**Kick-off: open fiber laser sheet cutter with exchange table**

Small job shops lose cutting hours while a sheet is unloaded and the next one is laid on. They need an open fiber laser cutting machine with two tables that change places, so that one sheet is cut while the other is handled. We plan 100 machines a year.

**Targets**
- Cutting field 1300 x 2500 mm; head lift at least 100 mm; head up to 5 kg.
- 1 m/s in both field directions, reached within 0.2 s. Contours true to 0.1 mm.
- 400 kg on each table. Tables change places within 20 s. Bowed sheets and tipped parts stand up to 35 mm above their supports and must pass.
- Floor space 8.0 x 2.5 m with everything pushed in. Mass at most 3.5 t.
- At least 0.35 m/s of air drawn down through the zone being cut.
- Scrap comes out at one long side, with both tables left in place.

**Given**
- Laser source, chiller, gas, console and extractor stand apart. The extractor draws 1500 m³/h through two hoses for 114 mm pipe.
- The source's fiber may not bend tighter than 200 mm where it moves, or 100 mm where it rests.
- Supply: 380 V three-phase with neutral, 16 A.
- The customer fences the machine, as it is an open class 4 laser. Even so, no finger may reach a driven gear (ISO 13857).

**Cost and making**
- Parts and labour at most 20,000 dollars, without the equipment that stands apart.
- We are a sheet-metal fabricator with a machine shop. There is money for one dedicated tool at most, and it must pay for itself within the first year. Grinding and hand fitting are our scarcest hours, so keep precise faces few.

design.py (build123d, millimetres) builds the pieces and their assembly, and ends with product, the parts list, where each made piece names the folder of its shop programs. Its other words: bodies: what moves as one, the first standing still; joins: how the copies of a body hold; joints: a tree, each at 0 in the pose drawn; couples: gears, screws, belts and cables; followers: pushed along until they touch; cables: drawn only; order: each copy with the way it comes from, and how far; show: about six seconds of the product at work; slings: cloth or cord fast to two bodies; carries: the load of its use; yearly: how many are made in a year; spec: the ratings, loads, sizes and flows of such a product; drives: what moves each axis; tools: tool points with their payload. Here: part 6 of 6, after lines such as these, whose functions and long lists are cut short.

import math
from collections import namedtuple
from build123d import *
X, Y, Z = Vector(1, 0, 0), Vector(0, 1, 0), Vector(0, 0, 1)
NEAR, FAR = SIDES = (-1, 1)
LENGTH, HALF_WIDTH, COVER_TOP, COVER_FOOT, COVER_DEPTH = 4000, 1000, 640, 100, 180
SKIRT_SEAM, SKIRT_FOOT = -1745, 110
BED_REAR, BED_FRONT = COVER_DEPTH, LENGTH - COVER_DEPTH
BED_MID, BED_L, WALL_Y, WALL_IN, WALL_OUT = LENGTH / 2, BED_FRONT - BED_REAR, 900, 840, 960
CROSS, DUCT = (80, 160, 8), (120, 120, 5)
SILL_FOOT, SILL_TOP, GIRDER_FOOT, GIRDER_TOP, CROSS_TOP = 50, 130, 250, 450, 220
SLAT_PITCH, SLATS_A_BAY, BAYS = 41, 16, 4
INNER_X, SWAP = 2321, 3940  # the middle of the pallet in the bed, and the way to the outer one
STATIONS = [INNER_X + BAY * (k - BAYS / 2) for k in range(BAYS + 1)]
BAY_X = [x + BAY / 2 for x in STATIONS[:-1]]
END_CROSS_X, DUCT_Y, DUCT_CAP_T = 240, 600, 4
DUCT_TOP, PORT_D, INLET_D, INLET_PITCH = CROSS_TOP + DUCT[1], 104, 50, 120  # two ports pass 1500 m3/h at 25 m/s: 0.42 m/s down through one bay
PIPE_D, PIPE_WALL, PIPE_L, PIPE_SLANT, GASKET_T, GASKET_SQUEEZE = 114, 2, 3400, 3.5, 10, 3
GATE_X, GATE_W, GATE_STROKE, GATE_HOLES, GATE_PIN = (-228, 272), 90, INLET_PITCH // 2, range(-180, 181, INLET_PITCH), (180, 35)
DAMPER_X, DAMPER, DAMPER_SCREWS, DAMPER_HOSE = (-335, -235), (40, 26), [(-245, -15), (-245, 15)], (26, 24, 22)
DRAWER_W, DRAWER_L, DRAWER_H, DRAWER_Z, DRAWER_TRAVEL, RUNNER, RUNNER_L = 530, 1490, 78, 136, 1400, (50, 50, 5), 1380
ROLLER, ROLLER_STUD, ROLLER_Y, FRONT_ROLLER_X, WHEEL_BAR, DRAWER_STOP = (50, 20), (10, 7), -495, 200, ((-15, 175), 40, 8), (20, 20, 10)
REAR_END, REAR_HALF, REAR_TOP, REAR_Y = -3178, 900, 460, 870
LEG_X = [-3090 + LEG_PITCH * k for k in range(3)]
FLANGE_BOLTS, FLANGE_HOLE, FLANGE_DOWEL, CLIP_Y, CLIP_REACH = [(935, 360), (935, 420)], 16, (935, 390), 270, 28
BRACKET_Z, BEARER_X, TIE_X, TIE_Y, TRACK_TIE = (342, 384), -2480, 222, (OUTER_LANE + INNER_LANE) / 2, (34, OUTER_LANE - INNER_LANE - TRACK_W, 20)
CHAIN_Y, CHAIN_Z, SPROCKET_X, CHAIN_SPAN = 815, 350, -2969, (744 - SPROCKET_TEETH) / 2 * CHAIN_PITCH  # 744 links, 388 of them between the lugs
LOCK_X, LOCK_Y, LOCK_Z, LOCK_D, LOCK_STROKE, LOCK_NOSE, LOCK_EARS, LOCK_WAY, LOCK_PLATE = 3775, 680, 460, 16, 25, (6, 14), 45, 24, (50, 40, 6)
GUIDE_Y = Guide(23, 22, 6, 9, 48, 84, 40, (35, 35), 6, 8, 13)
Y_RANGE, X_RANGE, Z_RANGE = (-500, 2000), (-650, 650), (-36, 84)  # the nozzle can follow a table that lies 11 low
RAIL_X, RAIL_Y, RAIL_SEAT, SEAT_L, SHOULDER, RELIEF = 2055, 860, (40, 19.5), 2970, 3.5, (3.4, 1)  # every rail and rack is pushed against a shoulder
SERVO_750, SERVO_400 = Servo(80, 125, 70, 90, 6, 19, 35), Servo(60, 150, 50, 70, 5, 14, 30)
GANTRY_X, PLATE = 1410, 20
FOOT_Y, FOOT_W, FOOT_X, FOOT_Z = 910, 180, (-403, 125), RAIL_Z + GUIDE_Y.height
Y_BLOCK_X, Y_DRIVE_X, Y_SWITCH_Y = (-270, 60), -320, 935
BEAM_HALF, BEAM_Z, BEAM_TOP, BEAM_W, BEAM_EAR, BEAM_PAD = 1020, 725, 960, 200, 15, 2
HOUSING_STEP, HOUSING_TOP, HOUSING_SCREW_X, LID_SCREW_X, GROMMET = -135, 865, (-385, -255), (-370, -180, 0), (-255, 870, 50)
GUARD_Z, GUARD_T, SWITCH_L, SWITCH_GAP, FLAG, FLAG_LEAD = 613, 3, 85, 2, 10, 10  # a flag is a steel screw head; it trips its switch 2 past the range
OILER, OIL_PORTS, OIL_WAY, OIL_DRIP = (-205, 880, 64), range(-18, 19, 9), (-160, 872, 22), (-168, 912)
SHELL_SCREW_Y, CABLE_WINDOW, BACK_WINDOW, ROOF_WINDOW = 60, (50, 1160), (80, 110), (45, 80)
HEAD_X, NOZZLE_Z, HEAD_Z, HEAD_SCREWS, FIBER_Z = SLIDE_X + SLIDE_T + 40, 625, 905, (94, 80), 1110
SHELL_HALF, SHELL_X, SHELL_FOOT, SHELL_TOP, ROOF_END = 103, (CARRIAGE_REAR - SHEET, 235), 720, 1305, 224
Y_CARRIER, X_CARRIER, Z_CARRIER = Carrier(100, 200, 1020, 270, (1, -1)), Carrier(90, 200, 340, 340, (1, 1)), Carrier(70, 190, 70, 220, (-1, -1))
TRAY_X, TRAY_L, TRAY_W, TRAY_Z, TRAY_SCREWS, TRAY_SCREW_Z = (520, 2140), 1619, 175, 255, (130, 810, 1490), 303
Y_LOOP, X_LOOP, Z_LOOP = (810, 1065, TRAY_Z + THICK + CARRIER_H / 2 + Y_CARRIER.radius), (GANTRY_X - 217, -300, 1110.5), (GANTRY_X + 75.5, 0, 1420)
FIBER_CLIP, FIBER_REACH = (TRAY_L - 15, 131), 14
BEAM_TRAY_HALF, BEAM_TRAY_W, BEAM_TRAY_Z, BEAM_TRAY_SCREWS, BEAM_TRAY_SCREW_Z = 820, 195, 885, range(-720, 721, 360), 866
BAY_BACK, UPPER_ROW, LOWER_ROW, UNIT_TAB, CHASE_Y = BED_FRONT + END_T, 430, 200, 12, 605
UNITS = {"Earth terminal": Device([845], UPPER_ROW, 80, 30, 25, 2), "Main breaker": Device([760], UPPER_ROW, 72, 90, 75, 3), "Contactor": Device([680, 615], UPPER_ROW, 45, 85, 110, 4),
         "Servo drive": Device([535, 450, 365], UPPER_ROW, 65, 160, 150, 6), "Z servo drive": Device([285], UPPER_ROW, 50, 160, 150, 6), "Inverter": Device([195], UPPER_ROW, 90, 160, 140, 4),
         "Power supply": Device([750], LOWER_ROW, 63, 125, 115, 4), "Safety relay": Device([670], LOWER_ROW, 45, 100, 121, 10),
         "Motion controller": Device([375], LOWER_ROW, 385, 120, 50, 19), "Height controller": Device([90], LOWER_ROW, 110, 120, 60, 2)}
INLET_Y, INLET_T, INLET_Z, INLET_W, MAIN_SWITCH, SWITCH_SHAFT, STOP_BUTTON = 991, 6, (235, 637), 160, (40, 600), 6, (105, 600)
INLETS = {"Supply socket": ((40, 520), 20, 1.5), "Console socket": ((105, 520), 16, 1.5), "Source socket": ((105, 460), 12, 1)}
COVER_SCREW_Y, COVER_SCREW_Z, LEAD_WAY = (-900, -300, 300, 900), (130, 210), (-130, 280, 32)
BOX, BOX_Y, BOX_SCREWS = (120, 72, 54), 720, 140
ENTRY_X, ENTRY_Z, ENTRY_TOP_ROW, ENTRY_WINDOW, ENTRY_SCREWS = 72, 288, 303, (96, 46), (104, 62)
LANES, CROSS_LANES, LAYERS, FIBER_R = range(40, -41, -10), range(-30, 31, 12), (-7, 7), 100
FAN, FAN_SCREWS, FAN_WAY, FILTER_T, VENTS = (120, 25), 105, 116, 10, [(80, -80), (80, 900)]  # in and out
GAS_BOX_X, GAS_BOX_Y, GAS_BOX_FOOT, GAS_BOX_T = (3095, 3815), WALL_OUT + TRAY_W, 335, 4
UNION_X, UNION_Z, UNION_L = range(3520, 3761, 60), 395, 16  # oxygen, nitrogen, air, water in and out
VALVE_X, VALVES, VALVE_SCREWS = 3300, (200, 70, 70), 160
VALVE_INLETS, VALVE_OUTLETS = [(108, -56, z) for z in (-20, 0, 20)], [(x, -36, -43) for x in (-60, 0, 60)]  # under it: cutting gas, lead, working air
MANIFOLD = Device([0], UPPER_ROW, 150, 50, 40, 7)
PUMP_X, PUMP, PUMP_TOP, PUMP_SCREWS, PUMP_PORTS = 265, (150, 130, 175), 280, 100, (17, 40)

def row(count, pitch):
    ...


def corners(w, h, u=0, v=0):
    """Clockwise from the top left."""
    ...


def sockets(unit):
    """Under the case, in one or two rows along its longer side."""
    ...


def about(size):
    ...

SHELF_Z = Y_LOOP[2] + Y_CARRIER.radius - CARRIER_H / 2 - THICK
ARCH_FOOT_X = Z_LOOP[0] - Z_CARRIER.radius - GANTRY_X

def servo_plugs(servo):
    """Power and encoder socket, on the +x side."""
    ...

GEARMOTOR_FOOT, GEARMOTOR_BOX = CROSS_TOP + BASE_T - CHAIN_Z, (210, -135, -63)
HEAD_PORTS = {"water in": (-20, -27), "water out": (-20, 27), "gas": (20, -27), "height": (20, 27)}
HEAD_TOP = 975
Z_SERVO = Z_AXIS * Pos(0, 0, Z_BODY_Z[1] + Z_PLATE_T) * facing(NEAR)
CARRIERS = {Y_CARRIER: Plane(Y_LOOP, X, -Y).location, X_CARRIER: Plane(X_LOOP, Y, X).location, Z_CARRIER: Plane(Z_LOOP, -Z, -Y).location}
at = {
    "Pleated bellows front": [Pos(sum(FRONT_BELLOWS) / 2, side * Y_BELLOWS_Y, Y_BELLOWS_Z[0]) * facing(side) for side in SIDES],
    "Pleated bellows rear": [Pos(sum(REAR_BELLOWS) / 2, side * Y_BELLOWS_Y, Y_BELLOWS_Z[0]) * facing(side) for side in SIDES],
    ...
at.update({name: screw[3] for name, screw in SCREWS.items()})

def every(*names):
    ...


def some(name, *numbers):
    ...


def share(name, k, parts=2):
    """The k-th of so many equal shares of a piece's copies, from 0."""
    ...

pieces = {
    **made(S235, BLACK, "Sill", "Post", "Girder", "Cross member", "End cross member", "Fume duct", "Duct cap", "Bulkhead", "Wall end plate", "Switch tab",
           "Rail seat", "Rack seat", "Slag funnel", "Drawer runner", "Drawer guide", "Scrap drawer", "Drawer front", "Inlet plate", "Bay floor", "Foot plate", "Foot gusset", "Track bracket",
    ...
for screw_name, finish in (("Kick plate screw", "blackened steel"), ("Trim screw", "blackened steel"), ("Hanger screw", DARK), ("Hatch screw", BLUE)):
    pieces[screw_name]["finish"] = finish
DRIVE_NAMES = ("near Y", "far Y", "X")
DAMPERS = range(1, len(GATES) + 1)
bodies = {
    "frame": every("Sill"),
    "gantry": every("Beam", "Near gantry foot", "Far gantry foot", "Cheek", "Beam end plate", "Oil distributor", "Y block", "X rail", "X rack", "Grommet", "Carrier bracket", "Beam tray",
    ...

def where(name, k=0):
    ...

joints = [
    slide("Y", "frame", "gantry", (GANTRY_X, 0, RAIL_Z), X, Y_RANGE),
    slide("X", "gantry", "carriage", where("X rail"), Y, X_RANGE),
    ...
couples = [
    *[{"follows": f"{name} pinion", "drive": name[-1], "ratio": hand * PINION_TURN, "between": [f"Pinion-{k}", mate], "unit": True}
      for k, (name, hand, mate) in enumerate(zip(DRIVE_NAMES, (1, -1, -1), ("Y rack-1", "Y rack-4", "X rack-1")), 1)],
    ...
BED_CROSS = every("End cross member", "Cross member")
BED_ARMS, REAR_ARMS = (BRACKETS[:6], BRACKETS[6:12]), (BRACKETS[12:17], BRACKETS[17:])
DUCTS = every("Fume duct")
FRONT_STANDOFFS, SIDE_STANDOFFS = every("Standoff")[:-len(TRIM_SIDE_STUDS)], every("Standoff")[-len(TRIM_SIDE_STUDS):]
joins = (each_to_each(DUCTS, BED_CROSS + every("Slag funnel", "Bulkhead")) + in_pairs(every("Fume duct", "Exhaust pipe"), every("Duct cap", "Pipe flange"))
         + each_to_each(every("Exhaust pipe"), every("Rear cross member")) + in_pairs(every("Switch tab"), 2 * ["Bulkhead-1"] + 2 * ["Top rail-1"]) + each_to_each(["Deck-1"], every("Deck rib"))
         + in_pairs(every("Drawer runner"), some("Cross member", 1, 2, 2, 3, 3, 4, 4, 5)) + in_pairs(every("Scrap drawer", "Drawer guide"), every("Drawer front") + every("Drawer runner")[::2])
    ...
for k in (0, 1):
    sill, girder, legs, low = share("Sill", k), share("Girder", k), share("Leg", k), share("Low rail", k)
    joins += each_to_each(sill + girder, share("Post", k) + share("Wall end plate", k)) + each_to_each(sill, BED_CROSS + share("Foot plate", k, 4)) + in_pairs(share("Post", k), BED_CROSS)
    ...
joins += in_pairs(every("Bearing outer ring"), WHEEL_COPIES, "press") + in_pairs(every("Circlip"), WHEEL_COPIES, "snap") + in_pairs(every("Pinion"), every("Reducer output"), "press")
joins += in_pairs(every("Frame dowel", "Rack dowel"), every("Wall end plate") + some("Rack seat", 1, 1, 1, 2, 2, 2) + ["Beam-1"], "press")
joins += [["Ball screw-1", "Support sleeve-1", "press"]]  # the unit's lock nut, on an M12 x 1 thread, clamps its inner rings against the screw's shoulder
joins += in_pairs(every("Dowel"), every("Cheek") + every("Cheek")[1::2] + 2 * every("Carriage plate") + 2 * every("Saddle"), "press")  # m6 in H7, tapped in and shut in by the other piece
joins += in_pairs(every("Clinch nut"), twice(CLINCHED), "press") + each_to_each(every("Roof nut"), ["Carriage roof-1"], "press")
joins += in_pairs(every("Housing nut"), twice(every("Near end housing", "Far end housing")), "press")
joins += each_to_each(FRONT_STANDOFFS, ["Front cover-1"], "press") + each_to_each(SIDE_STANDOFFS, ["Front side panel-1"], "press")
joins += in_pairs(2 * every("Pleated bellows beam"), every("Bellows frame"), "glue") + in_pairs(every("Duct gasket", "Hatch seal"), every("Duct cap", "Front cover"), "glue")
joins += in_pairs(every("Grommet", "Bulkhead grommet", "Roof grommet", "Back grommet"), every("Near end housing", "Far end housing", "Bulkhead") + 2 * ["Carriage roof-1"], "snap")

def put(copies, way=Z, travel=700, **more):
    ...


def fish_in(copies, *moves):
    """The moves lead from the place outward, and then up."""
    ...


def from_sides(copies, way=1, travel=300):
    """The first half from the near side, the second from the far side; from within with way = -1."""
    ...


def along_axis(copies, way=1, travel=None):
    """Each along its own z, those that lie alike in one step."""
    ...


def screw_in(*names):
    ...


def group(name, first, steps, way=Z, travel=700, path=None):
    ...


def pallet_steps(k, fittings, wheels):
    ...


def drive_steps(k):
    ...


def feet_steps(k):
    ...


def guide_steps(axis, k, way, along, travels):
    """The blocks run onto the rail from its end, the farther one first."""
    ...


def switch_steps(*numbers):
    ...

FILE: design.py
def drawer_steps(k):
    """It goes in with its rear wheels lifted over the stops."""
    steps = put(share("Drawer front", k, BAYS), Y) + put(share("Wheel bar", k, BAYS))
    for half, end in enumerate(SIDES, 2 * k):
        steps += [step for roller in zip(share("Drawer wheel stud", half, 2 * BAYS), share("Drawer wheel", half, 2 * BAYS)) for step in put(list(roller), X * end, 20)]
    return group(f"scrap cart {k + 1}", share("Scrap drawer", k, BAYS), steps, path=[[0, DRAWER_TRAVEL - 5, 0], [0, 0, DRAWER_STOP[2] + 4], [0, 400, 0]])


def carriage_side_steps(k):
    """A side comes with its bellows, down over the beam and then in against the roof."""
    out = Y * SIDES[k]
    steps = (along_axis(some("Clinch nut", 11 + 2 * k, 12 + 2 * k), 1, 10) + put(share("Pleated bellows beam", k) + every("Bellows frame")[k::2], out)
             + along_axis(share("Inner frame screw", k)))
    return group(f"carriage flank {k + 1}", share("Carriage side", k), steps, path=[list(out * 10), [0, 0, 700]])


bed_steps = (put(share("Post", 0)) + put(BED_CROSS) + put(["Sill-2"], Y) + put(share("Post", 1)) + put(share("Foot plate", 0), -Z) + put(every("Drawer runner", "Drawer stop", "Foot gusset"))
             + put(every("Drawer guide", "Inner ramp track")) + put(every("Outer ramp track")) + put(every("Girder")) + put(every("Rail seat", "Buffer post")) + put(every("Rack seat", "Gas box", "Jack lug"))
             + group("bed guide", ["Bed shuttle guide-1"], put(every("Bed guide lip")) + put(["Guide splice-1"], -Z))
             + put(BED_ARMS[0] + BED_ARMS[1]) + put(["Bed chain strip-1"]) + put(every("Upper bed track", "Deck ledge"))
             + put(DUCTS) + put(every("Duct cap", "Wall end plate"), -X) + put(["Bulkhead-1"], X) + put(every("Inlet plate", "Bay floor"), X)
             + put(every("Slag funnel", "Shield rib") + share("Switch tab", 0)) + feet_steps(0) + put(every("Duct gasket"), -X))
rear_steps = (put(share("Leg", 0), -Z) + put(share("Low rail", 0), -Z) + put(every("Rear cross member") + share("Switch tab", 1), Y) + put(share("Leg", 1), Y) + put(share("Low rail", 1), Y)
              + put(["Top rail-2"] + every("Exhaust pipe")) + put(["End rail-1"]) + put(share("Foot plate", 1), -Z) + put(every("Frame flange", "Pipe flange"), X)
              + put(every("Stop post", "Gearmotor base", "Inner rear track")) + put(every("Outer rear track")) + put(every("Track tie"))
              + group("rear guide", ["Rear shuttle guide-1"], put(every("Rear guide lip")))
              + put(REAR_ARMS[0] + REAR_ARMS[1]) + put(["Rear chain strip-1"]) + put(every("Upper rear track")) + feet_steps(1) + put(every("Cable clip")) + screw_in("Clip screw"))
joining_steps = along_axis(every("Tie washer", "Flange washer"), 1, 30) + screw_in("Flange bolt", "Tie bolt", "Splice screw") + along_axis(every("Frame dowel"), 1, 30)
fume_steps = ([step for k in DAMPERS for step in group(f"damper unit {k}", [f"Damper cylinder-{k}", f"Damper rod-{k}"], put([f"Damper gate-{k}"], X, 30) + along_axis([f"Gate screw-{k}"]))]
              + screw_in("Damper screw") + along_axis(every("Gate pin"), 1, 15) + put(every("Duct shield")) + screw_in("Shield screw") + put(every("Heat shield"))
              + put(["Air manifold-1"], -X, 100) + along_axis(every("Manifold screw"), 1, 100))
chain_steps = (group("pallet drive", every("Gearmotor case", "Gearmotor shaft"), put(["Drive sprocket-1"], Y, 60) + screw_in("Sprocket set screw"), path=[[0, -40, 0], [0, 0, 600]])
               + put(every("Gearmotor washer"), Z, 30) + screw_in("Gearmotor bolt") + fish_in(["Shuttle shoe-1"], X * 200, -Y * 90)
               + put(["Idler slide-1"], -Y, 30) + put(every("Idler hub", "Idler sprocket")) + along_axis(every("Slide washer", "Idler washer"), 1, 20) + screw_in("Slide bolt", "Idler bolt", "Jack screw")
               + [{"put": every("Roller chain", "Chain lug"), "in_place": "threaded"}]
               + group("shuttle fork", ["Shuttle arm-1"], put(every("Tongue guide")), path=[[0, 0, 40], [0, -200, 0], [0, 0, 500]])
               + screw_in("Shuttle screw") + fish_in(share("Lug screw", 0), Z * 25, -Y * 120))
table_steps = (switch_steps(8, 9, 10, 11) + put(every("Lock cylinder", "Lock pin")) + screw_in("Lock screw") + along_axis(every("Pallet buffer", "Rear buffer"), 1, 20)
               + pallet_steps(0, put(every("Lower hanger", "Tongue"), -Z) + put(every("Sheet stop") + ["Black sheet stop-1"]), range(1, 5))
               + pallet_steps(1, from_sides(every("Hanger pad")) + from_sides(every("Upper hanger")) + screw_in("Hanger screw") + put(["Chain dog-1"], -Z)
                              + put(every("Black sheet stop")[1:]), range(5, 13)) + along_axis(share("Lug screw", 1)))
bay_steps = (put(every("Air filter"), -Z, 30) + put(every("Fan", "Cable clamp")) + screw_in("Fan screw", "Filter screw", "Clamp screw") + put(every(*UNITS, "Bulkhead grommet"), X, 300)
             + screw_in("Unit screw") + along_axis(every(*INLETS, "Hose union", "Main switch bezel", "Main switch knob") + ["Stop button-1", "Button nut-1"] + every("Main switch", "Union nut"), 1, 40)
             + put(["Valve block-1"]) + put(["Oil pump-1"], Y) + screw_in("Valve screw", "Pump screw")
             + group("fixed end tray", ["Bed tray-1"], along_axis(some("Clinch nut", 1, 2), 1, 10), Y)
             + group("front tray", ["Bed tray-2"], along_axis(["Clinch nut-15"], 1, 10) + put(["Fiber clip-1"]) + screw_in("Fiber clip screw"), Y) + screw_in("Bed tray screw")
             + put(["Kick plate-1"], -Y) + screw_in("Kick plate screw") + put(every("Rear side panel", "Far side panel", "Gas box lid"))
             + group("front side", ["Front side panel-1"], along_axis(SIDE_STANDOFFS, -1, 20))
             + group("nose", ["Front cover-1"], along_axis(FRONT_STANDOFFS, -1, 20) + put(["Hatch seal-1"], X, 30) + screw_in("Earth screw") + along_axis(["Earth nut-1"], 1, 50), X)
             + screw_in("Cover screw", "Panel screw") + put(["Corner trim-1"], (X - Y).normalized(), 100) + put(["Blue panel-1"], X) + screw_in("Trim screw", "Hatch screw")
             + along_axis(some("Flag screw", 1, 2, 3)) + group("ribbed deck", ["Deck-1"], put(every("Deck rib"))) + screw_in("Deck screw"))
gantry_steps = ([step for k in (0, 1) for step in guide_steps("Y", k, Z, -X, (950, 620))] + put(every("Y rack")[::2]) + put(every("Y rack")[1::2]) + screw_in("Y rack screw")
                + put(every("Rack dowel")[:-1], Z, 50) + along_axis(every("Y buffer"), 1, 20)
                + [step for k, foot in enumerate(every("Near gantry foot", "Far gantry foot")) for step in group(
                    f"end seat {k + 1}", [foot], put(share("Dowel", k, 5), Z, 30) + put(share("Cheek", k) + share("Y striker", k)) + along_axis(share("Cheek bolt", k) + share("Y striker screw", k))
                    + put(share("Dowel", k + 4, 10), Z, 30) + put(share("Nip guard", k), -Z) + along_axis(share("Nip guard screw", k)))]
                + screw_in("Y block screw") + switch_steps(1, 2, 3) + put(every("Oil distributor")) + screw_in("Oiler screw")
                + drive_steps(0) + drive_steps(1) + put(["Beam-1"]) + screw_in("Beam bolt") + along_axis(some("Flag screw", 4, 5))
                + guide_steps("X", 0, Z, -Y, (900, 800)) + guide_steps("X", 1, X, -Y, (900, 800)) + put(["X rack-1"]) + screw_in("X rack screw") + put(["Rack dowel-7"], Z, 50)
                + [step for k in (1, 2) for step in group(f"stop {k}", [f"End stop-{k}"], along_axis([f"X buffer-{k}"], 1, 20))] + screw_in("End stop screw"))
ball_screw_steps = (put(["Nut bracket-1"], -Z, 120) + screw_in("Nut screw") + put(every("Screw support", "Support sleeve"), Z, 80))
carriage_steps = (group("carriage base", ["Carriage plate-1"], put(["X striker-1"], -Z) + screw_in("X striker screw")) + along_axis(share("X block screw", 0))
                  + put(share("Dowel", 3, 5), X, 30) + put(["Saddle-1"], X) + screw_in("Saddle bolt")
                  + along_axis(share("X block screw", 1)) + switch_steps(4, 5) + drive_steps(2) + put(share("Dowel", 4, 5), X, 30)
                  + group("Z unit", ["Z body-1"], guide_steps("Z", 0, X, -Z, (300, 150)) + guide_steps("Z", 1, X, -Z, (300, 150))
                          + group("screw drive", every("Ball screw", "Ball nut"), ball_screw_steps, X) + screw_in("Support screw") + put(["Coupling-1"])
                          + group("lower stop", ["Z stop plate-1"], along_axis(share("Axis buffer", 0), 1, 20), -Z)
                          + group("upper stop", ["Z motor plate-1"], along_axis(share("Axis buffer", 1), 1, 20)) + screw_in("Z plate screw")
                          + put(every("Z servo stator", "Z servo rotor")) + along_axis(every("Z servo screw"), 1, 180) + screw_in("Coupling set screw") + switch_steps(6, 7), X)
                  + screw_in("Z body bolt") + group("flagged slide", ["Z slide-1"], along_axis(some("Flag screw", 6, 7)), X) + screw_in("Z block screw", "Nut bracket screw")
                  + put(["Cutting head-1"], X) + screw_in("Head screw"))
cover_steps = ([step for k, (side, housing) in enumerate(zip(SIDES, every("Near end housing", "Far end housing"))) for step in group(
    f"end housing {k + 1}", [housing], put(share("Grommet", k), Z, 20) + along_axis(share("Housing nut", k), 1, 10), Y * side)]
    + screw_in("Housing screw") + [step for side, lid in zip(SIDES, every("Housing lid")) for step in fish_in([lid], Y * -side * 10, -X * 260)]
    + [step for k, side in enumerate(SIDES) for step in put(share("Lid screw", k), Y * -side, 150)]
    + group("tow bracket", ["Carrier bracket-1"], along_axis(some("Clinch nut", 3, 4), 1, 10), Y) + screw_in("Bracket screw")
    + group("cross tray", ["Beam tray-1"], along_axis(some("Clinch nut", 5, 6), 1, 10), -X, 30) + screw_in("Beam tray screw")
    + fish_in(["Cable drag chain long-1"], Z * 35, Y * 200) + put(["Cable drag chain cross-1"]) + along_axis(every("Carrier screw")[:6])
    + group("carriage top", ["Carriage roof-1"], put(["Arch bracket-1"]) + put(["Carrier hood-1"], -X)
            + along_axis(every("Clinch nut")[6:10] + every("Roof nut", "Roof grommet", "Back grommet"), 1, 10)) + along_axis(every("Shell screw")[4:])
    + carriage_side_steps(0) + carriage_side_steps(1) + along_axis(every("Shell screw")[:4] + every("Roof screw"))
    + put(["Cable drag chain top-1"]) + along_axis(every("Carrier screw")[6:]) + put(["Head cover-1"], X) + screw_in("Thumb screw")
    + from_sides(every("Beam end plate")) + screw_in("End plate screw", "Outer frame screw") + from_sides(every("Beam cap")) + screw_in("Cap screw")
    + put(every("Pleated bellows rear", "Pleated bellows front"), Z, 100) + screw_in("Way frame screw") + put(every("Near spark guard", "Far spark guard"), X) + screw_in("Guard screw")
    + put(every("Long skirt", "Short skirt")) + put(["End skirt-1"], -X) + put(every("Button box"), -X) + screw_in("Skirt screw", "Box screw") + put(["Portal leg-1"], -Y)
    + group("button leg", ["Far portal leg-1"], along_axis(["Stop button-2", "Button nut-2"], 1, 40), Y) + put(["Portal beam-1"]) + screw_in("Portal screw")
    + [step for k in range(BAYS) for step in drawer_steps(k)])
order = (group("bed", ["Sill-1"], bed_steps) + group("rear frame", ["Top rail-1"], rear_steps, -X) + joining_steps + chain_steps + fume_steps + table_steps
         + bay_steps + gantry_steps + carriage_steps + cover_steps)


# Cables and hoses

def via(body, point, way):
    return [[body, list(point), list(way)]]


def backward(points):
    return [[body, point, [-v for v in way]] for body, point, way in points[::-1]]


def tip(points):
    return Vector(*points[-1][1])


def socket(name, number, k=0):
    return via("frame", (at[name][k] * Pos(*sockets(UNITS.get(name, MANIFOLD))[number], -8)).position, -Z)


def inlet(name):
    (x, z), _, _ = INLETS[name]
    return via("frame", (BAY_BACK + x, INLET_Y - INLET_T, z), -Y)


def hanging(start, x, y, z):
    """From the inlet plate inward, and down to z."""
    return start + via("frame", (BAY_BACK + x, y, tip(start).Z - 60), -Z) + via("frame", (BAY_BACK + x, y, z), -Z)


def to_chase(start, y=CHASE_Y):
    """From the upper row down between two units of the lower one."""
    x, y0, z = tip(start)
    way = math.copysign(1, y - y0)
    turns = [y0 + 50 * way, y - 50 * way] if abs(y - y0) > 100 else []
    return start + [p for v in turns for p in via("frame", (x, v, z - 50), Y * way)] + [p for w in (LOWER_ROW + 110, LOWER_ROW) for p in via("frame", (x, y, w), -Z)]


def in_bay(a, b, drop=45):
    """Between two ends that point down."""
    (xa, ya, za), (xb, yb, zb) = tip(a), tip(b)
    way = math.copysign(1, yb - ya)
    turns = [(xa, ya + 60 * way), (xb, yb - 60 * way)] if abs(yb - ya) > 220 else [((xa + xb) / 2, (ya + yb) / 2)]
    return a + [p for x, y in turns for p in via("frame", (x, y, min(za, zb) - drop), Vector(xb - xa, yb - ya).normalized())] + backward(b)


def through_carrier(carrier, fixed, moving, lane, layer):
    """lane: across the carrier; layer: outward from its middle line."""
    place, r = Plane(CARRIERS[carrier]), carrier.radius + layer
    points = ((fixed, (carrier.fixed, -r), -place.x_dir), (fixed, (0, -r), -place.x_dir), (fixed, (-r, 0), place.y_dir), (fixed, (0, r), place.x_dir), (moving, (carrier.moving, r), place.x_dir))
    return [p for body, (x, y), way in points for p in via(body, place.from_local_coords((x, y, lane)), way)]


def to_tray(start, y, z=ENTRY_TOP_ROW):
    """From a unit along under its row, out through the entry frame, and round into the tray."""
    (x0, y0, z0), x = tip(start), BAY_BACK + ENTRY_X + y - Y_LOOP[1]
    points = [(x0, y0 + 60, z0 - 60), (x, 800, z0 - 60), (x, INLET_Y - 20, z), (x, INLET_Y + INLET_T, z)]
    return start + [p for point in points for p in via("frame", point, Y)] + via("frame", (BAY_BACK, y, z), -X)


def along_tray(start, slot, y):
    """Beside the long carrier, to the tray's rear end."""
    return to_tray(start, Y_LOOP[1] + row(6, 14)[slot]) + [p for x in (VALVE_X, TRAY_X[0] - 20) for p in via("frame", (x, y, TRAY_Z + 10), -X)]


def to_rear(start, slot, lane):
    """Off the tray, in over the sill, and back over the end cross member."""
    x, y = TRAY_X[0] - 70 - lane, HALF_WIDTH - 3 + lane
    return (along_tray(start, slot, y) + via("frame", (x, y, TRAY_Z - 40), -Z) + [p for v in (WALL_OUT - 15, DUCT_Y - 100) for p in via("frame", (x, v, UNDER_DUCTS), -Y)]
            + clipped(lane, END_CROSS_X + 100))


def clipped(lane, *xs):
    return [p for x in xs for p in via("frame", (x - 50, CLIP_Y + CLIP_REACH + lane, CROSS_TOP + 6.5), -X)]


def to_rear_switch(k, lane):
    """Along a cross member, under the exhaust pipes."""
    x, z = BEARER_X - 68 - lane, CROSS_TOP - 25
    return (to_rear(socket("Motion controller", 15 + k), 1 + k, lane) + clipped(lane, *REAR_CLIPS) + via("frame", (x - 35, CLIP_Y - 30, CROSS_TOP), -Y)
            + [p for y in (100, -DUCT_Y) for p in via("frame", (x, y, z), -Y)] + via("frame", switch_end(9 + k), Z))


def to_portal_button(x):
    """Out under the tracks, and up inside the far portal leg."""
    end = where("Stop button", 1) + Vector(x, -36)
    return [p for y in (CLIP_Y + 120, WALL_IN) for p in via("frame", (end.X, y, UNDER_DUCTS), Y)] + [p for z in (GIRDER_FOOT, end.Z - 40) for p in via("frame", (end.X, end.Y - 40, z), Z)] + via("frame", end, Y)


def gland(k, number):
    """Under a button box."""
    return via("frame", (at["Button box"][k] * Pos(about(BOX[0] / 2)[number], -BOX[1] / 2 - 14, BOX[2] / 2)).position, -Z)


def from_bed(start, k):
    """Through the bulkhead's grommet into the bay."""
    y, z = corners(10, 10, *LEAD_WAY[:2])[k]
    return start + via("frame", (LOCK_X - 5, y, z + 45), -Z) + [p for x in (BED_FRONT - 5, BAY_BACK + 5) for p in via("frame", (x, y, z), X)] + via("frame", (BAY_BACK + 45, y, z - 40), -Z)


def under_manifold(x, *ys):
    return [p for y in ys for p in via("frame", (x, y, LOCK_Z - 70), -Y)]


def to_damper(k):
    """From the manifold along the bulkhead, and under the duct shield through its ribs."""
    side, bay = SIDES[k // BAYS], k % BAYS
    y, z = corners(5, 5, DUCT_Y + DAMPER_HOSE[0], DUCT_TOP + DAMPER_HOSE[1] + 1)[bay]
    elbow = where("Damper cylinder", k) + Vector(DAMPER_X[0] + 25, side * DAMPER_HOSE[0])
    return (socket("Air manifold", 1 + bay) + [p for v in (100, DUCT_Y - 30) for p in via("frame", (BED_FRONT - 10 - 5 * bay, side * v, z), Y * side)]
            + [p for x in (STATIONS[-1] + 25, elbow.X + 120) for p in via("frame", (x, side * y, z), -X)] + via("frame", elbow, -X))


def union(k):
    return via("frame", where("Hose union", k) - Y * UNION_L, -Y)


def water(k):
    return union(k) + via("frame", tip(union(k)) - Vector(0, 34, 34), -Z)


def valve_outlet(k):
    return via("frame", where("Valve block") + Vector(*VALVE_OUTLETS[k]), -Z)


def working_air():
    """From the gas box, past the tray's front end and under girder and duct."""
    x, y = BED_FRONT - 20, tip(valve_outlet(2)).Y - 20
    return (valve_outlet(2) + [p for u in (VALVE_X + 110, x - 45) for p in via("frame", (u, y, GAS_BOX_FOOT - 20), X)] + via("frame", (x, y, GIRDER_FOOT), -Z)
            + [p for v in (WALL_OUT + 30, 100) for p in via("frame", (x, v, UNDER_DUCTS), -Y)] + backward(socket("Air manifold", 5)))


def pump_port(k):
    return via("frame", (PUMP_X + PUMP[0] / 2 + 8, WALL_OUT + PUMP_PORTS[k], TRAY_Z + 10), X)


def tray_lane(number):
    return Y_LOOP[1] - LANES[number // 2], Y_LOOP[2] - Y_CARRIER.radius - LAYERS[number % 2]


def to_gantry(start, number, x):
    """Through the long carrier, and up beside the far housing at x."""
    y, z = tray_lane(number)
    start = to_tray(start, y, z) if tip(start).X > BAY_BACK else start + via("frame", (tip(start).X - 60, y, z), -X)
    return (start + through_carrier(Y_CARRIER, "frame", "gantry", LANES[number // 2], LAYERS[number % 2])
            + via("gantry", (x, y, SHELF_Z + 90), Z) + via("gantry", (x, y, HOUSING_TOP - 40), Z))


def plug(place, servo, k):
    return (place * Pos(*servo_plugs(servo)[k])).position


def to_foot(start, number, side, end):
    """Through the grommet of an end housing, down to a socket."""
    x, y = GANTRY_X + GROMMET[0] + about(12)[number % 2], side * GROMMET[1] + about(12)[number // 2 % 2]
    lane = X_LOOP[0] - X_CARRIER.width / 2 - 16 + about(12)[number % 2]  # beside the cross carrier
    lying = BEAM_TRAY_Z + 9 + 6 * (number // 2 % 2)
    across = [(HALF_WIDTH - 15, HOUSING_TOP + 35)] if side == FAR else [(WALL_OUT, HOUSING_TOP + 60), (650, lying), (-650, lying), (-810, HOUSING_TOP + 50)]
    return (to_gantry(start, number, lane) + [p for v, z in across for p in via("gantry", (lane, v, z), -Y)]
            + via("gantry", (x, y, HOUSING_TOP - 5), -Z) + via("gantry", (end.X, end.Y, max(BEAM_Z, end.Z + 25)), -Z) + via("gantry", end, -Z))


def to_carriage(start, number):
    """On through the cross carrier and the window in the housing's back; numbers from 6."""
    lane, layer = CROSS_LANES[number // 2 - 3], LAYERS[number % 2]
    x, y, z = X_LOOP[0] + lane, CABLE_WINDOW[0] + lane, CABLE_WINDOW[1] - layer
    return (to_gantry(start, number, x + layer) + via("gantry", (x, BEAM_TRAY_HALF + 70, X_LOOP[2] - X_CARRIER.radius - layer), -Y) + through_carrier(X_CARRIER, "gantry", "carriage", lane, layer)
            + via("carriage", (x, SHELL_HALF + 60 + layer, CABLE_WINDOW[1] + 65), -Z) + via("carriage", (x, SHELL_HALF, z), -Y) + via("carriage", (GANTRY_X + SHELL_X[0], y, z), X))


def to_x_motor(k):
    end = plug(at["Servo stator"][2], SERVO_750, k)
    return to_carriage(socket("Servo drive", 4 + k, 2), 8 + k) + via("carriage", (end.X - 40, end.Y, SHELL_TOP - 25), X) + via("carriage", end, -Z)


def to_z_unit(start, number, end):
    return to_carriage(start, number) + via("carriage", (GANTRY_X, SHELL_HALF - 22, CABLE_WINDOW[1] + 10 * (number - 8)), X) + via("carriage", end, X)


def to_head(start, number, lane, end):
    return to_carriage(start, number) + via("carriage", (GANTRY_X + ARCH_FOOT_X, -lane, SHELL_TOP - 60), Z) + through_carrier(Z_CARRIER, "carriage", "head", lane, 0) + via("head", end, -Z)


def fiber():
    """It comes unbroken from the source and lies outermost in each carrier: R200 where it moves, R100 where it rests."""
    clip, x, layer = where("Fiber clip") + Vector(0, FIBER_REACH, 5), X_LOOP[0] + CROSS_LANES[-1], LAYERS[1]
    low, high = (X_LOOP[2] + side * (X_CARRIER.radius + layer) for side in SIDES)
    rise = (low - Y_LOOP[2] - Y_CARRIER.radius - layer) / 2
    return (via("frame", clip + X * 15, -X) + via("frame", clip - X * 60, -X) + through_carrier(Y_CARRIER, "frame", "gantry", LANES[-1], layer)
            + via("gantry", (x - rise, clip.Y, low - 2 * rise), X) + via("gantry", (x, clip.Y, low - rise), Z) + via("gantry", (x, clip.Y - rise, low), -Y)
            + through_carrier(X_CARRIER, "gantry", "carriage", CROSS_LANES[-1], layer) + via("carriage", (x - 8, FIBER_R, high), Y)
            + via("carriage", (x - 18, 2 * FIBER_R, high - FIBER_R), -Z) + via("carriage", (x, FIBER_R, high - 2 * FIBER_R), (0.3, -1, 0))
            + via("carriage", (x + 52, 0, high - FIBER_R), (0.25, 0, 1)) + through_carrier(Z_CARRIER, "carriage", "head", 0, 12) + via("head", (GANTRY_X + HEAD_X, 0, FIBER_Z), -Z))


def oil_port(side, number):
    return Vector(GANTRY_X + OILER[0], side * (OILER[1] + OIL_PORTS[number]), FOOT_Z + PLATE + 26)


def oil_down(side, number, x, y):
    """From a distributor's port down through the gantry foot."""
    start, hole = oil_port(side, number), Vector(GANTRY_X + x, side * y, FOOT_Z + PLATE + 26)
    return via("gantry", start, Z) + via("gantry", (start + hole) / 2 + Z * 20, (hole - start).normalized()) + via("gantry", hole, -Z) + via("gantry", (hole.X, hole.Y, FOOT_Z + 6), -Z)


def oil_to_block(side, k):
    way, z = X * SIDES[k], FOOT_Z - 10
    return (oil_down(side, k, OIL_WAY[0], OIL_WAY[1] + 3 * SIDES[k]) + via("gantry", Vector(GANTRY_X + OIL_WAY[0], side * (OIL_WAY[1] + 3 * SIDES[k]), z) + way * 16, way)
            + via("gantry", Vector(GANTRY_X + Y_BLOCK_X[k], side * RAIL_Y, z) - way * GUIDE_Y.block_l / 2, way))


def oil_link(side, number):
    """From a distributor's port up into the beam's tray."""
    lane = X_LOOP[0] - X_CARRIER.width / 2 - 4
    return (via("gantry", oil_port(side, number), Z) + via("gantry", (GANTRY_X + GROMMET[0], side * (GROMMET[1] - 16), HOUSING_TOP - 5), Z)
            + [p for y, z in ((800, HOUSING_TOP + 50), (650, BEAM_TRAY_Z + 9)) for p in via("gantry", (lane, side * y, z), Y * -side)])


def port(name):
    return Vector(GANTRY_X + HEAD_X, 0, HEAD_TOP + 18) + Vector(*HEAD_PORTS[name])


def switch_end(k):
    return (at["Proximity switch"][k] * Pos(0, 0, SWITCH_L)).position


def switch_link(body, first, second):
    """The two limit switches of an axis share a cable, which forks in a Y plug on the first."""
    a, b, out = switch_end(first), switch_end(second), at["Proximity switch"][first].z_axis.direction
    return via(body, a, out) + via(body, (a + b) / 2 + out * 50, (b - a).normalized()) + via(body, b, -out)


def line(d, colour, points):
    return {"d": d, "finish": f"{colour} rubber", "through": points}


SERVO_DRIVES = [("Servo drive", 0), ("Servo drive", 1), ("Servo drive", 2), ("Z servo drive", 0)]
SWITCH_TERMINALS = where("Main switch") - Y * 50
TERMINAL_BOX = where("Gearmotor case") + Vector(*GEARMOTOR_BOX) + Vector(50, 25, 0)
UNDER_DUCTS, REAR_CLIPS = SILL_TOP + 40, (*LEG_X[:0:-1], BEARER_X)
OIL_TURN = Vector(Y_LOOP[0] + Y_CARRIER.fixed + 100, WALL_OUT + PUMP_PORTS[1], TRAY_Z + 20)

# Rails: 380 V three-phase with neutral, 16 A on 2.5 mm2, from the mains socket through main switch and breaker; behind two contactors in series it feeds the inverter (4 A) and,
#   at 220 V and spread over the phases, the servo drives (3 x 5.5 A, 2.8 A). 24 V 10 A from the power supply feeds fan, safety relay and motion controller;
#   through the controller it feeds height controller, valves, pump and switches, and through a contact of the relay the Z servo drive's brake output.
# Earth: mains socket to the terminal on the bulkhead, and on to the front cover's own screw; the units through their screws, each motor through a core of its power cable.
# Near Y, far Y and X motor: servo drives 1 to 3, each with a power cable (4 x 1.5 mm2) and an encoder cable.
# Z motor and brake: the Z servo drive, with a power cable (4 x 0.75 mm2 and a brake pair of 0.5 mm2) and an encoder cable.
# Gearmotor and brake: the inverter (4 x 1.5 mm2 and a brake pair). It lifts the brake while the lock pin rises, so that the pin can draw the pallet in.
# Inputs of the motion controller, one for each: two limit switches an axis, of which one is its home, the near Y home switch, four pallet switches and the lock's end switches.
#   Its outputs: gas valves, oil pump, and on the air manifold the lock and a valve for the two dampers of each bay. Nozzle sensor: the height controller.
# Stop buttons (inlet plate, far portal leg, both rear corners and, through its socket, the console; two channels): safety relay. It drops both contactors, whose mirror contacts
#   it watches, and the laser source's interlock; both brakes fall, and the controller shuts the gas. The pallets move only while a button at a rear corner is held.
# The machine is an open class 4 laser whose gantry and pallets can crush: the fence or light barrier round it is wired in series with the console's stop button.
# Lines are drawn through the middle of their ways; the ties that hold them to trays, frames and carrier ends are left out
cables = [
    line(11, "black", inlet("Supply socket") + via("frame", tip(inlet("Supply socket")) - Y * 44, -Y) + via("frame", SWITCH_TERMINALS - Vector(6, 38, 42), Z) + via("frame", SWITCH_TERMINALS - Vector(12, 0, 4), Y)),
    line(11, "black", in_bay(hanging(via("frame", SWITCH_TERMINALS + Vector(12, 0, 12), -Y), 65, 870, UPPER_ROW), socket("Main breaker", 2))),
    line(5, "green", in_bay(hanging(inlet("Supply socket"), 30, 930, UPPER_ROW), socket("Earth terminal", 1), 35)),
    line(5, "green", socket("Earth terminal", 0) + via("frame", where("Earth nut") - Vector(25, 85, 0), (0.5, 1, 0)) + via("frame", where("Earth nut") - Y * 8, Y)),
    line(10, "black", in_bay(socket("Main breaker", 0), socket("Contactor", 0), 40)),
    line(7, "black", in_bay(to_chase(socket("Main breaker", 1), 820), socket("Power supply", 0), 35)),
    line(10, "black", in_bay(socket("Contactor", 1), socket("Contactor", 1, 1), 33)),
    line(10, "black", in_bay(socket("Contactor", 0, 1), socket("Servo drive", 0), 40)),
    line(9, "black", in_bay(socket("Contactor", 2, 1), socket("Inverter", 0), 75)),
    *[line(d, colour, in_bay(socket(a, number + 1, i), socket(b, number, k))) for (a, i), (b, k) in zip(SERVO_DRIVES, SERVO_DRIVES[1:]) for d, colour, number in ((9, "black", 0), (5, "green", 2))],
    *[line(d, colour, in_bay(hanging(inlet(name), x, y, LOWER_ROW), socket(unit, number), drop)) for name, y, relay, controller in (("Console socket", 890, 7, 9), ("Source socket", 920, 8, 10))
      for d, colour, x, unit, number, drop in ((6, "grey", 140, "Safety relay", relay, 50), (6, "green", 125, "Motion controller", controller, 72))],
    line(6, "grey", in_bay(hanging(via("frame", where("Stop button") - Y * 36, -Y), 150, 870, LOWER_ROW), socket("Safety relay", 9))),
    line(4, "grey", in_bay(via("frame", where("Fan") + Vector(FAN[0] / 2 - 1, 20, FAN[1]), Z) + via("frame", where("Fan") + Vector(FAN[0] / 2, 60, 60), Y), socket("Power supply", 3), 5)),
    *[line(5, "grey", in_bay(to_chase(socket("Contactor", 3, k), CHASE_Y - 10 * k), socket("Safety relay", 3 + k), 30)) for k in (0, 1)],
    line(5, "grey", in_bay(to_chase(socket("Z servo drive", 1)), socket("Safety relay", 1), 30)),
    line(5, "grey", in_bay(socket("Power supply", 1), socket("Safety relay", 6), 35)),
    line(7, "grey", in_bay(socket("Safety relay", 0), socket("Motion controller", 8))),
    line(6, "grey", in_bay(socket("Power supply", 2), socket("Motion controller", 7), 52)),
    line(5, "green", in_bay(to_chase(socket("Servo drive", 2), CHASE_Y - 20), socket("Motion controller", 6), 38)),
    line(5, "grey", in_bay(to_chase(socket("Inverter", 1), CHASE_Y - 28), socket("Motion controller", 5), 32)),
    line(5, "grey", in_bay(socket("Motion controller", 0), socket("Height controller", 1))),
    *[line(5, "grey", in_bay(from_bed(start, k), socket("Motion controller", 1 + k), 26 + 6 * k)) for k, start in enumerate((
        via("frame", switch_end(7), -Z), socket("Air manifold", 6), via("frame", switch_end(8), -Z) + under_manifold(LOCK_X, 140, -70),
        via("frame", (LOCK_X - 10, LOCK_Y - 28, LOCK_Z - 10), -Y) + under_manifold(LOCK_X - 10, 400, -70)))],
    line(5, "grey", to_tray(socket("Motion controller", 18), Y_LOOP[1] + 35) + via("frame", tip(valve_outlet(1)) + Vector(50, 0, -49), -X) + backward(valve_outlet(1))),
    line(5, "grey", along_tray(socket("Motion controller", 17), 0, WALL_OUT + PUMP_PORTS[0]) + backward(pump_port(0))),
    *[line(8, "white", union(k) + [p for x in (UNION_X[k] - VALVE_X - 50, u) for p in via("frame", where("Valve block") + Vector(x, y, z), -X)]) for k, (u, y, z) in enumerate(VALVE_INLETS)],
    line(8, "blue", working_air()),
    line(6, "blue", via("frame", (LOCK_X + 10, LOCK_Y - 28, LOCK_Z - 25), -Y) + under_manifold(LOCK_X + 15, 400, 95) + backward(socket("Air manifold", 0))),
    *[line(4, "blue", to_damper(k - 1)) for k in DAMPERS],  # twin hoses in a glass-fibre sleeve
    line(10, "black", to_rear(socket("Inverter", 3), 4, 9) + clipped(9, *REAR_CLIPS[:-1]) + via("frame", (LEG_X[1] - 270, 460, CROSS_TOP - 25), (-1, 1, 0))
         + via("frame", (BEARER_X + 100, TERMINAL_BOX.Y, CROSS_TOP + 25), (-1, 0, 0.3)) + via("frame", TERMINAL_BOX, -X)),
    line(5, "grey", to_rear_switch(0, -13.5)),
    line(5, "grey", to_rear_switch(1, -8)),
    line(7, "grey", to_rear(socket("Safety relay", 5), 3, -1.5) + clipped(-1.5, END_CROSS_X) + to_portal_button(4)),
    line(7, "grey", backward(to_portal_button(-4)) + clipped(-1.5, -50, *REAR_CLIPS) + via("frame", (SPROCKET_X + 200, CLIP_Y + 60, SILL_TOP), (-1, 0.5, -0.5))
         + [p for x in (LEG_X[0] + 60, REAR_END + 15) for p in via("frame", (x, tip(gland(1, 0)).Y, SKIRT_FOOT - 20), -X)]
         + via("frame", tip(gland(1, 0)) - Z * 215, Z) + backward(gland(1, 0))),
    line(7, "grey", in_bay(gland(1, 1), gland(0, 0), 150)),
    *[line(d, colour, to_foot(socket("Servo drive", 4 + k, i), 2 * i + k, side, plug(at["Servo stator"][i], SERVO_750, k))) for i, side in enumerate(SIDES) for k, (d, colour) in enumerate(((9, "orange"), (6, "green")))],
    line(5, "grey", to_foot(socket("Motion controller", 11), 4, FAR, switch_end(0))),
    line(5, "grey", switch_link("gantry", 0, 1)),
    line(5, "grey", to_foot(socket("Motion controller", 12), 15, NEAR, switch_end(2))),
    line(4, "white", to_foot(pump_port(1) + via("frame", OIL_TURN, X) + via("frame", OIL_TURN + Vector(20, 20), Y), 5, FAR, oil_port(FAR, 2))),
    # Oil goes to the four Y blocks and drips on both racks; the X and Z guides, the X rack, the ball screw and the chain are greased by hand
    line(4, "white", oil_link(FAR, 3) + backward(oil_link(NEAR, 2))),
    *[line(4, "white", points) for side in SIDES for points in (oil_to_block(side, 0), oil_to_block(side, 1), oil_down(side, 4, *OIL_DRIP))],
    line(9, "orange", to_x_motor(0)),
    line(6, "green", to_x_motor(1)),

    line(9, "orange", to_z_unit(socket("Z servo drive", 4), 6, plug(Z_SERVO, SERVO_400, 0) - Vector(9, 0, 7))),
    line(6, "green", to_z_unit(socket("Z servo drive", 5), 7, plug(Z_SERVO, SERVO_400, 1) - Vector(9, 0, 7))),
    line(5, "grey", to_carriage(socket("Motion controller", 13), 16) + via("carriage", switch_end(4), -Z)),
    line(5, "grey", switch_link("carriage", 4, 3)),
    line(5, "grey", to_z_unit(socket("Motion controller", 14), 10, switch_end(6))),
    line(5, "grey", switch_link("carriage", 6, 5)),
    line(4, "grey", to_head(socket("Height controller", 0), 11, -24, port("height"))),
    line(8, "blue", to_head(water(3), 12, 12, port("water in"))),
    line(8, "blue", to_head(water(4), 13, -12, port("water out"))),
    line(8, "white", to_head(valve_outlet(0), 14, 24, port("gas"))),
    line(7, "yellow", fiber()),
]

product = {
    "name": "Fiber laser sheet cutter with exchange table",
    "yearly": 100,
    "pieces": pieces,
    "bodies": bodies,
    "joins": joins,
    "joints": joints,
    "couples": couples,
    "followers": [{"joint": "dip", "between": ["Guide wheel-1", "Inner ramp track-2", "Inner rear track-2"], "toward": -1}],
    # Racks: 2.39 N m x 10 x 0.95 / 31.8 mm. Screw: 1.27 N m x 2 pi x 0.9 / 10 mm. Chain: 166 N m / 48 mm at 70 rpm. Lock: 5 and 6 bar on 32 mm, less 50 N of spring.
    # Dampers: 5 and 6 bar on the ring between 20 and 10 mm.
    "drives": [
        *[{"joint": name[-1], "by": [f"Servo stator-{k}", f"Servo rotor-{k}"], "rated": 700, "peak": 2100, "speed": 1000} for k, name in enumerate(DRIVE_NAMES, 1)],
        {"joint": "Z", "by": ["Z servo stator-1", "Z servo rotor-1"], "rated": 700, "peak": 2100, "speed": 500, "brake": True},
        {"joint": "swap", "by": ["Gearmotor case-1", "Gearmotor shaft-1"], "rated": 3400, "peak": 5000, "speed": 350, "brake": True},
        {"joint": "lock", "by": ["Lock cylinder-1", "Lock pin-1"], "rated": 350, "peak": 430, "speed": 100},
        *[{"joint": f"damper {k}", "by": [f"Damper cylinder-{k}", f"Damper rod-{k}"], "rated": 115, "peak": 140, "speed": 200} for k in DAMPERS],
    ],
    "tools": [{"on": "Cutting head-1", "at": list(where("Cutting head")), "payload_kg": 5}],  # the head carries nothing: this is room for a heavier one
    # Bellows fold and drag chains roll, each screwed to both of its bodies; unlike a sling, none comes taut or carries load
    "slings": [[copy, *ends] for names, ends in ((("Pleated bellows front", "Pleated bellows rear", "Cable drag chain long"), ("frame", "gantry")),
                                                 (("Pleated bellows beam", "Cable drag chain cross"), ("gantry", "carriage")),
                                                 (("Cable drag chain top",), ("carriage", "head"))) for copy in every(*names)],
    "cables": cables,
    "order": order,
    "show": [{"move": move, "seconds": seconds} for move, seconds in (
        ({"Z": -20, "damper 2": GATE_STROKE, "damper 6": GATE_STROKE}, 0.3), ({"X": -325}, 0.5), ({"Y": 400}, 0.5), ({"X": 325}, 0.7), ({"Y": 0, "X": 0}, 0.6),
        ({"Z": Z_RANGE[1], "damper 2": 0, "damper 6": 0}, 0.3), ({"Y": 1300}, 1.3), ({"Y": 0, "lock": -LOCK_STROKE}, 1.3), ({"swap": SWAP}, 3), ({"lock": 0, "Z": 0}, 0.3))],
    "carries": [{"on": share("Slat bar", k), "newtons": 4000} for k in (0, 1)],
    "spec": {"grams": 2800000, "volts": 380,
             "flows": [{"of": "air", "in": [BAY_X[-1] + GATE_HOLES[-1] + GATE_STROKE, side * DUCT_Y, DUCT_TOP - DUCT[2]], "out": list((pipe * Pos(10 - PIPE_L)).position),
                        "open": {f"damper {k}": GATE_STROKE}, "bore": INLET_D}
                       for side, pipe, k in zip(SIDES, at["Exhaust pipe"], (BAYS, 2 * BAYS))]},  # fume, from the farthest bay to the extractor's hose
}
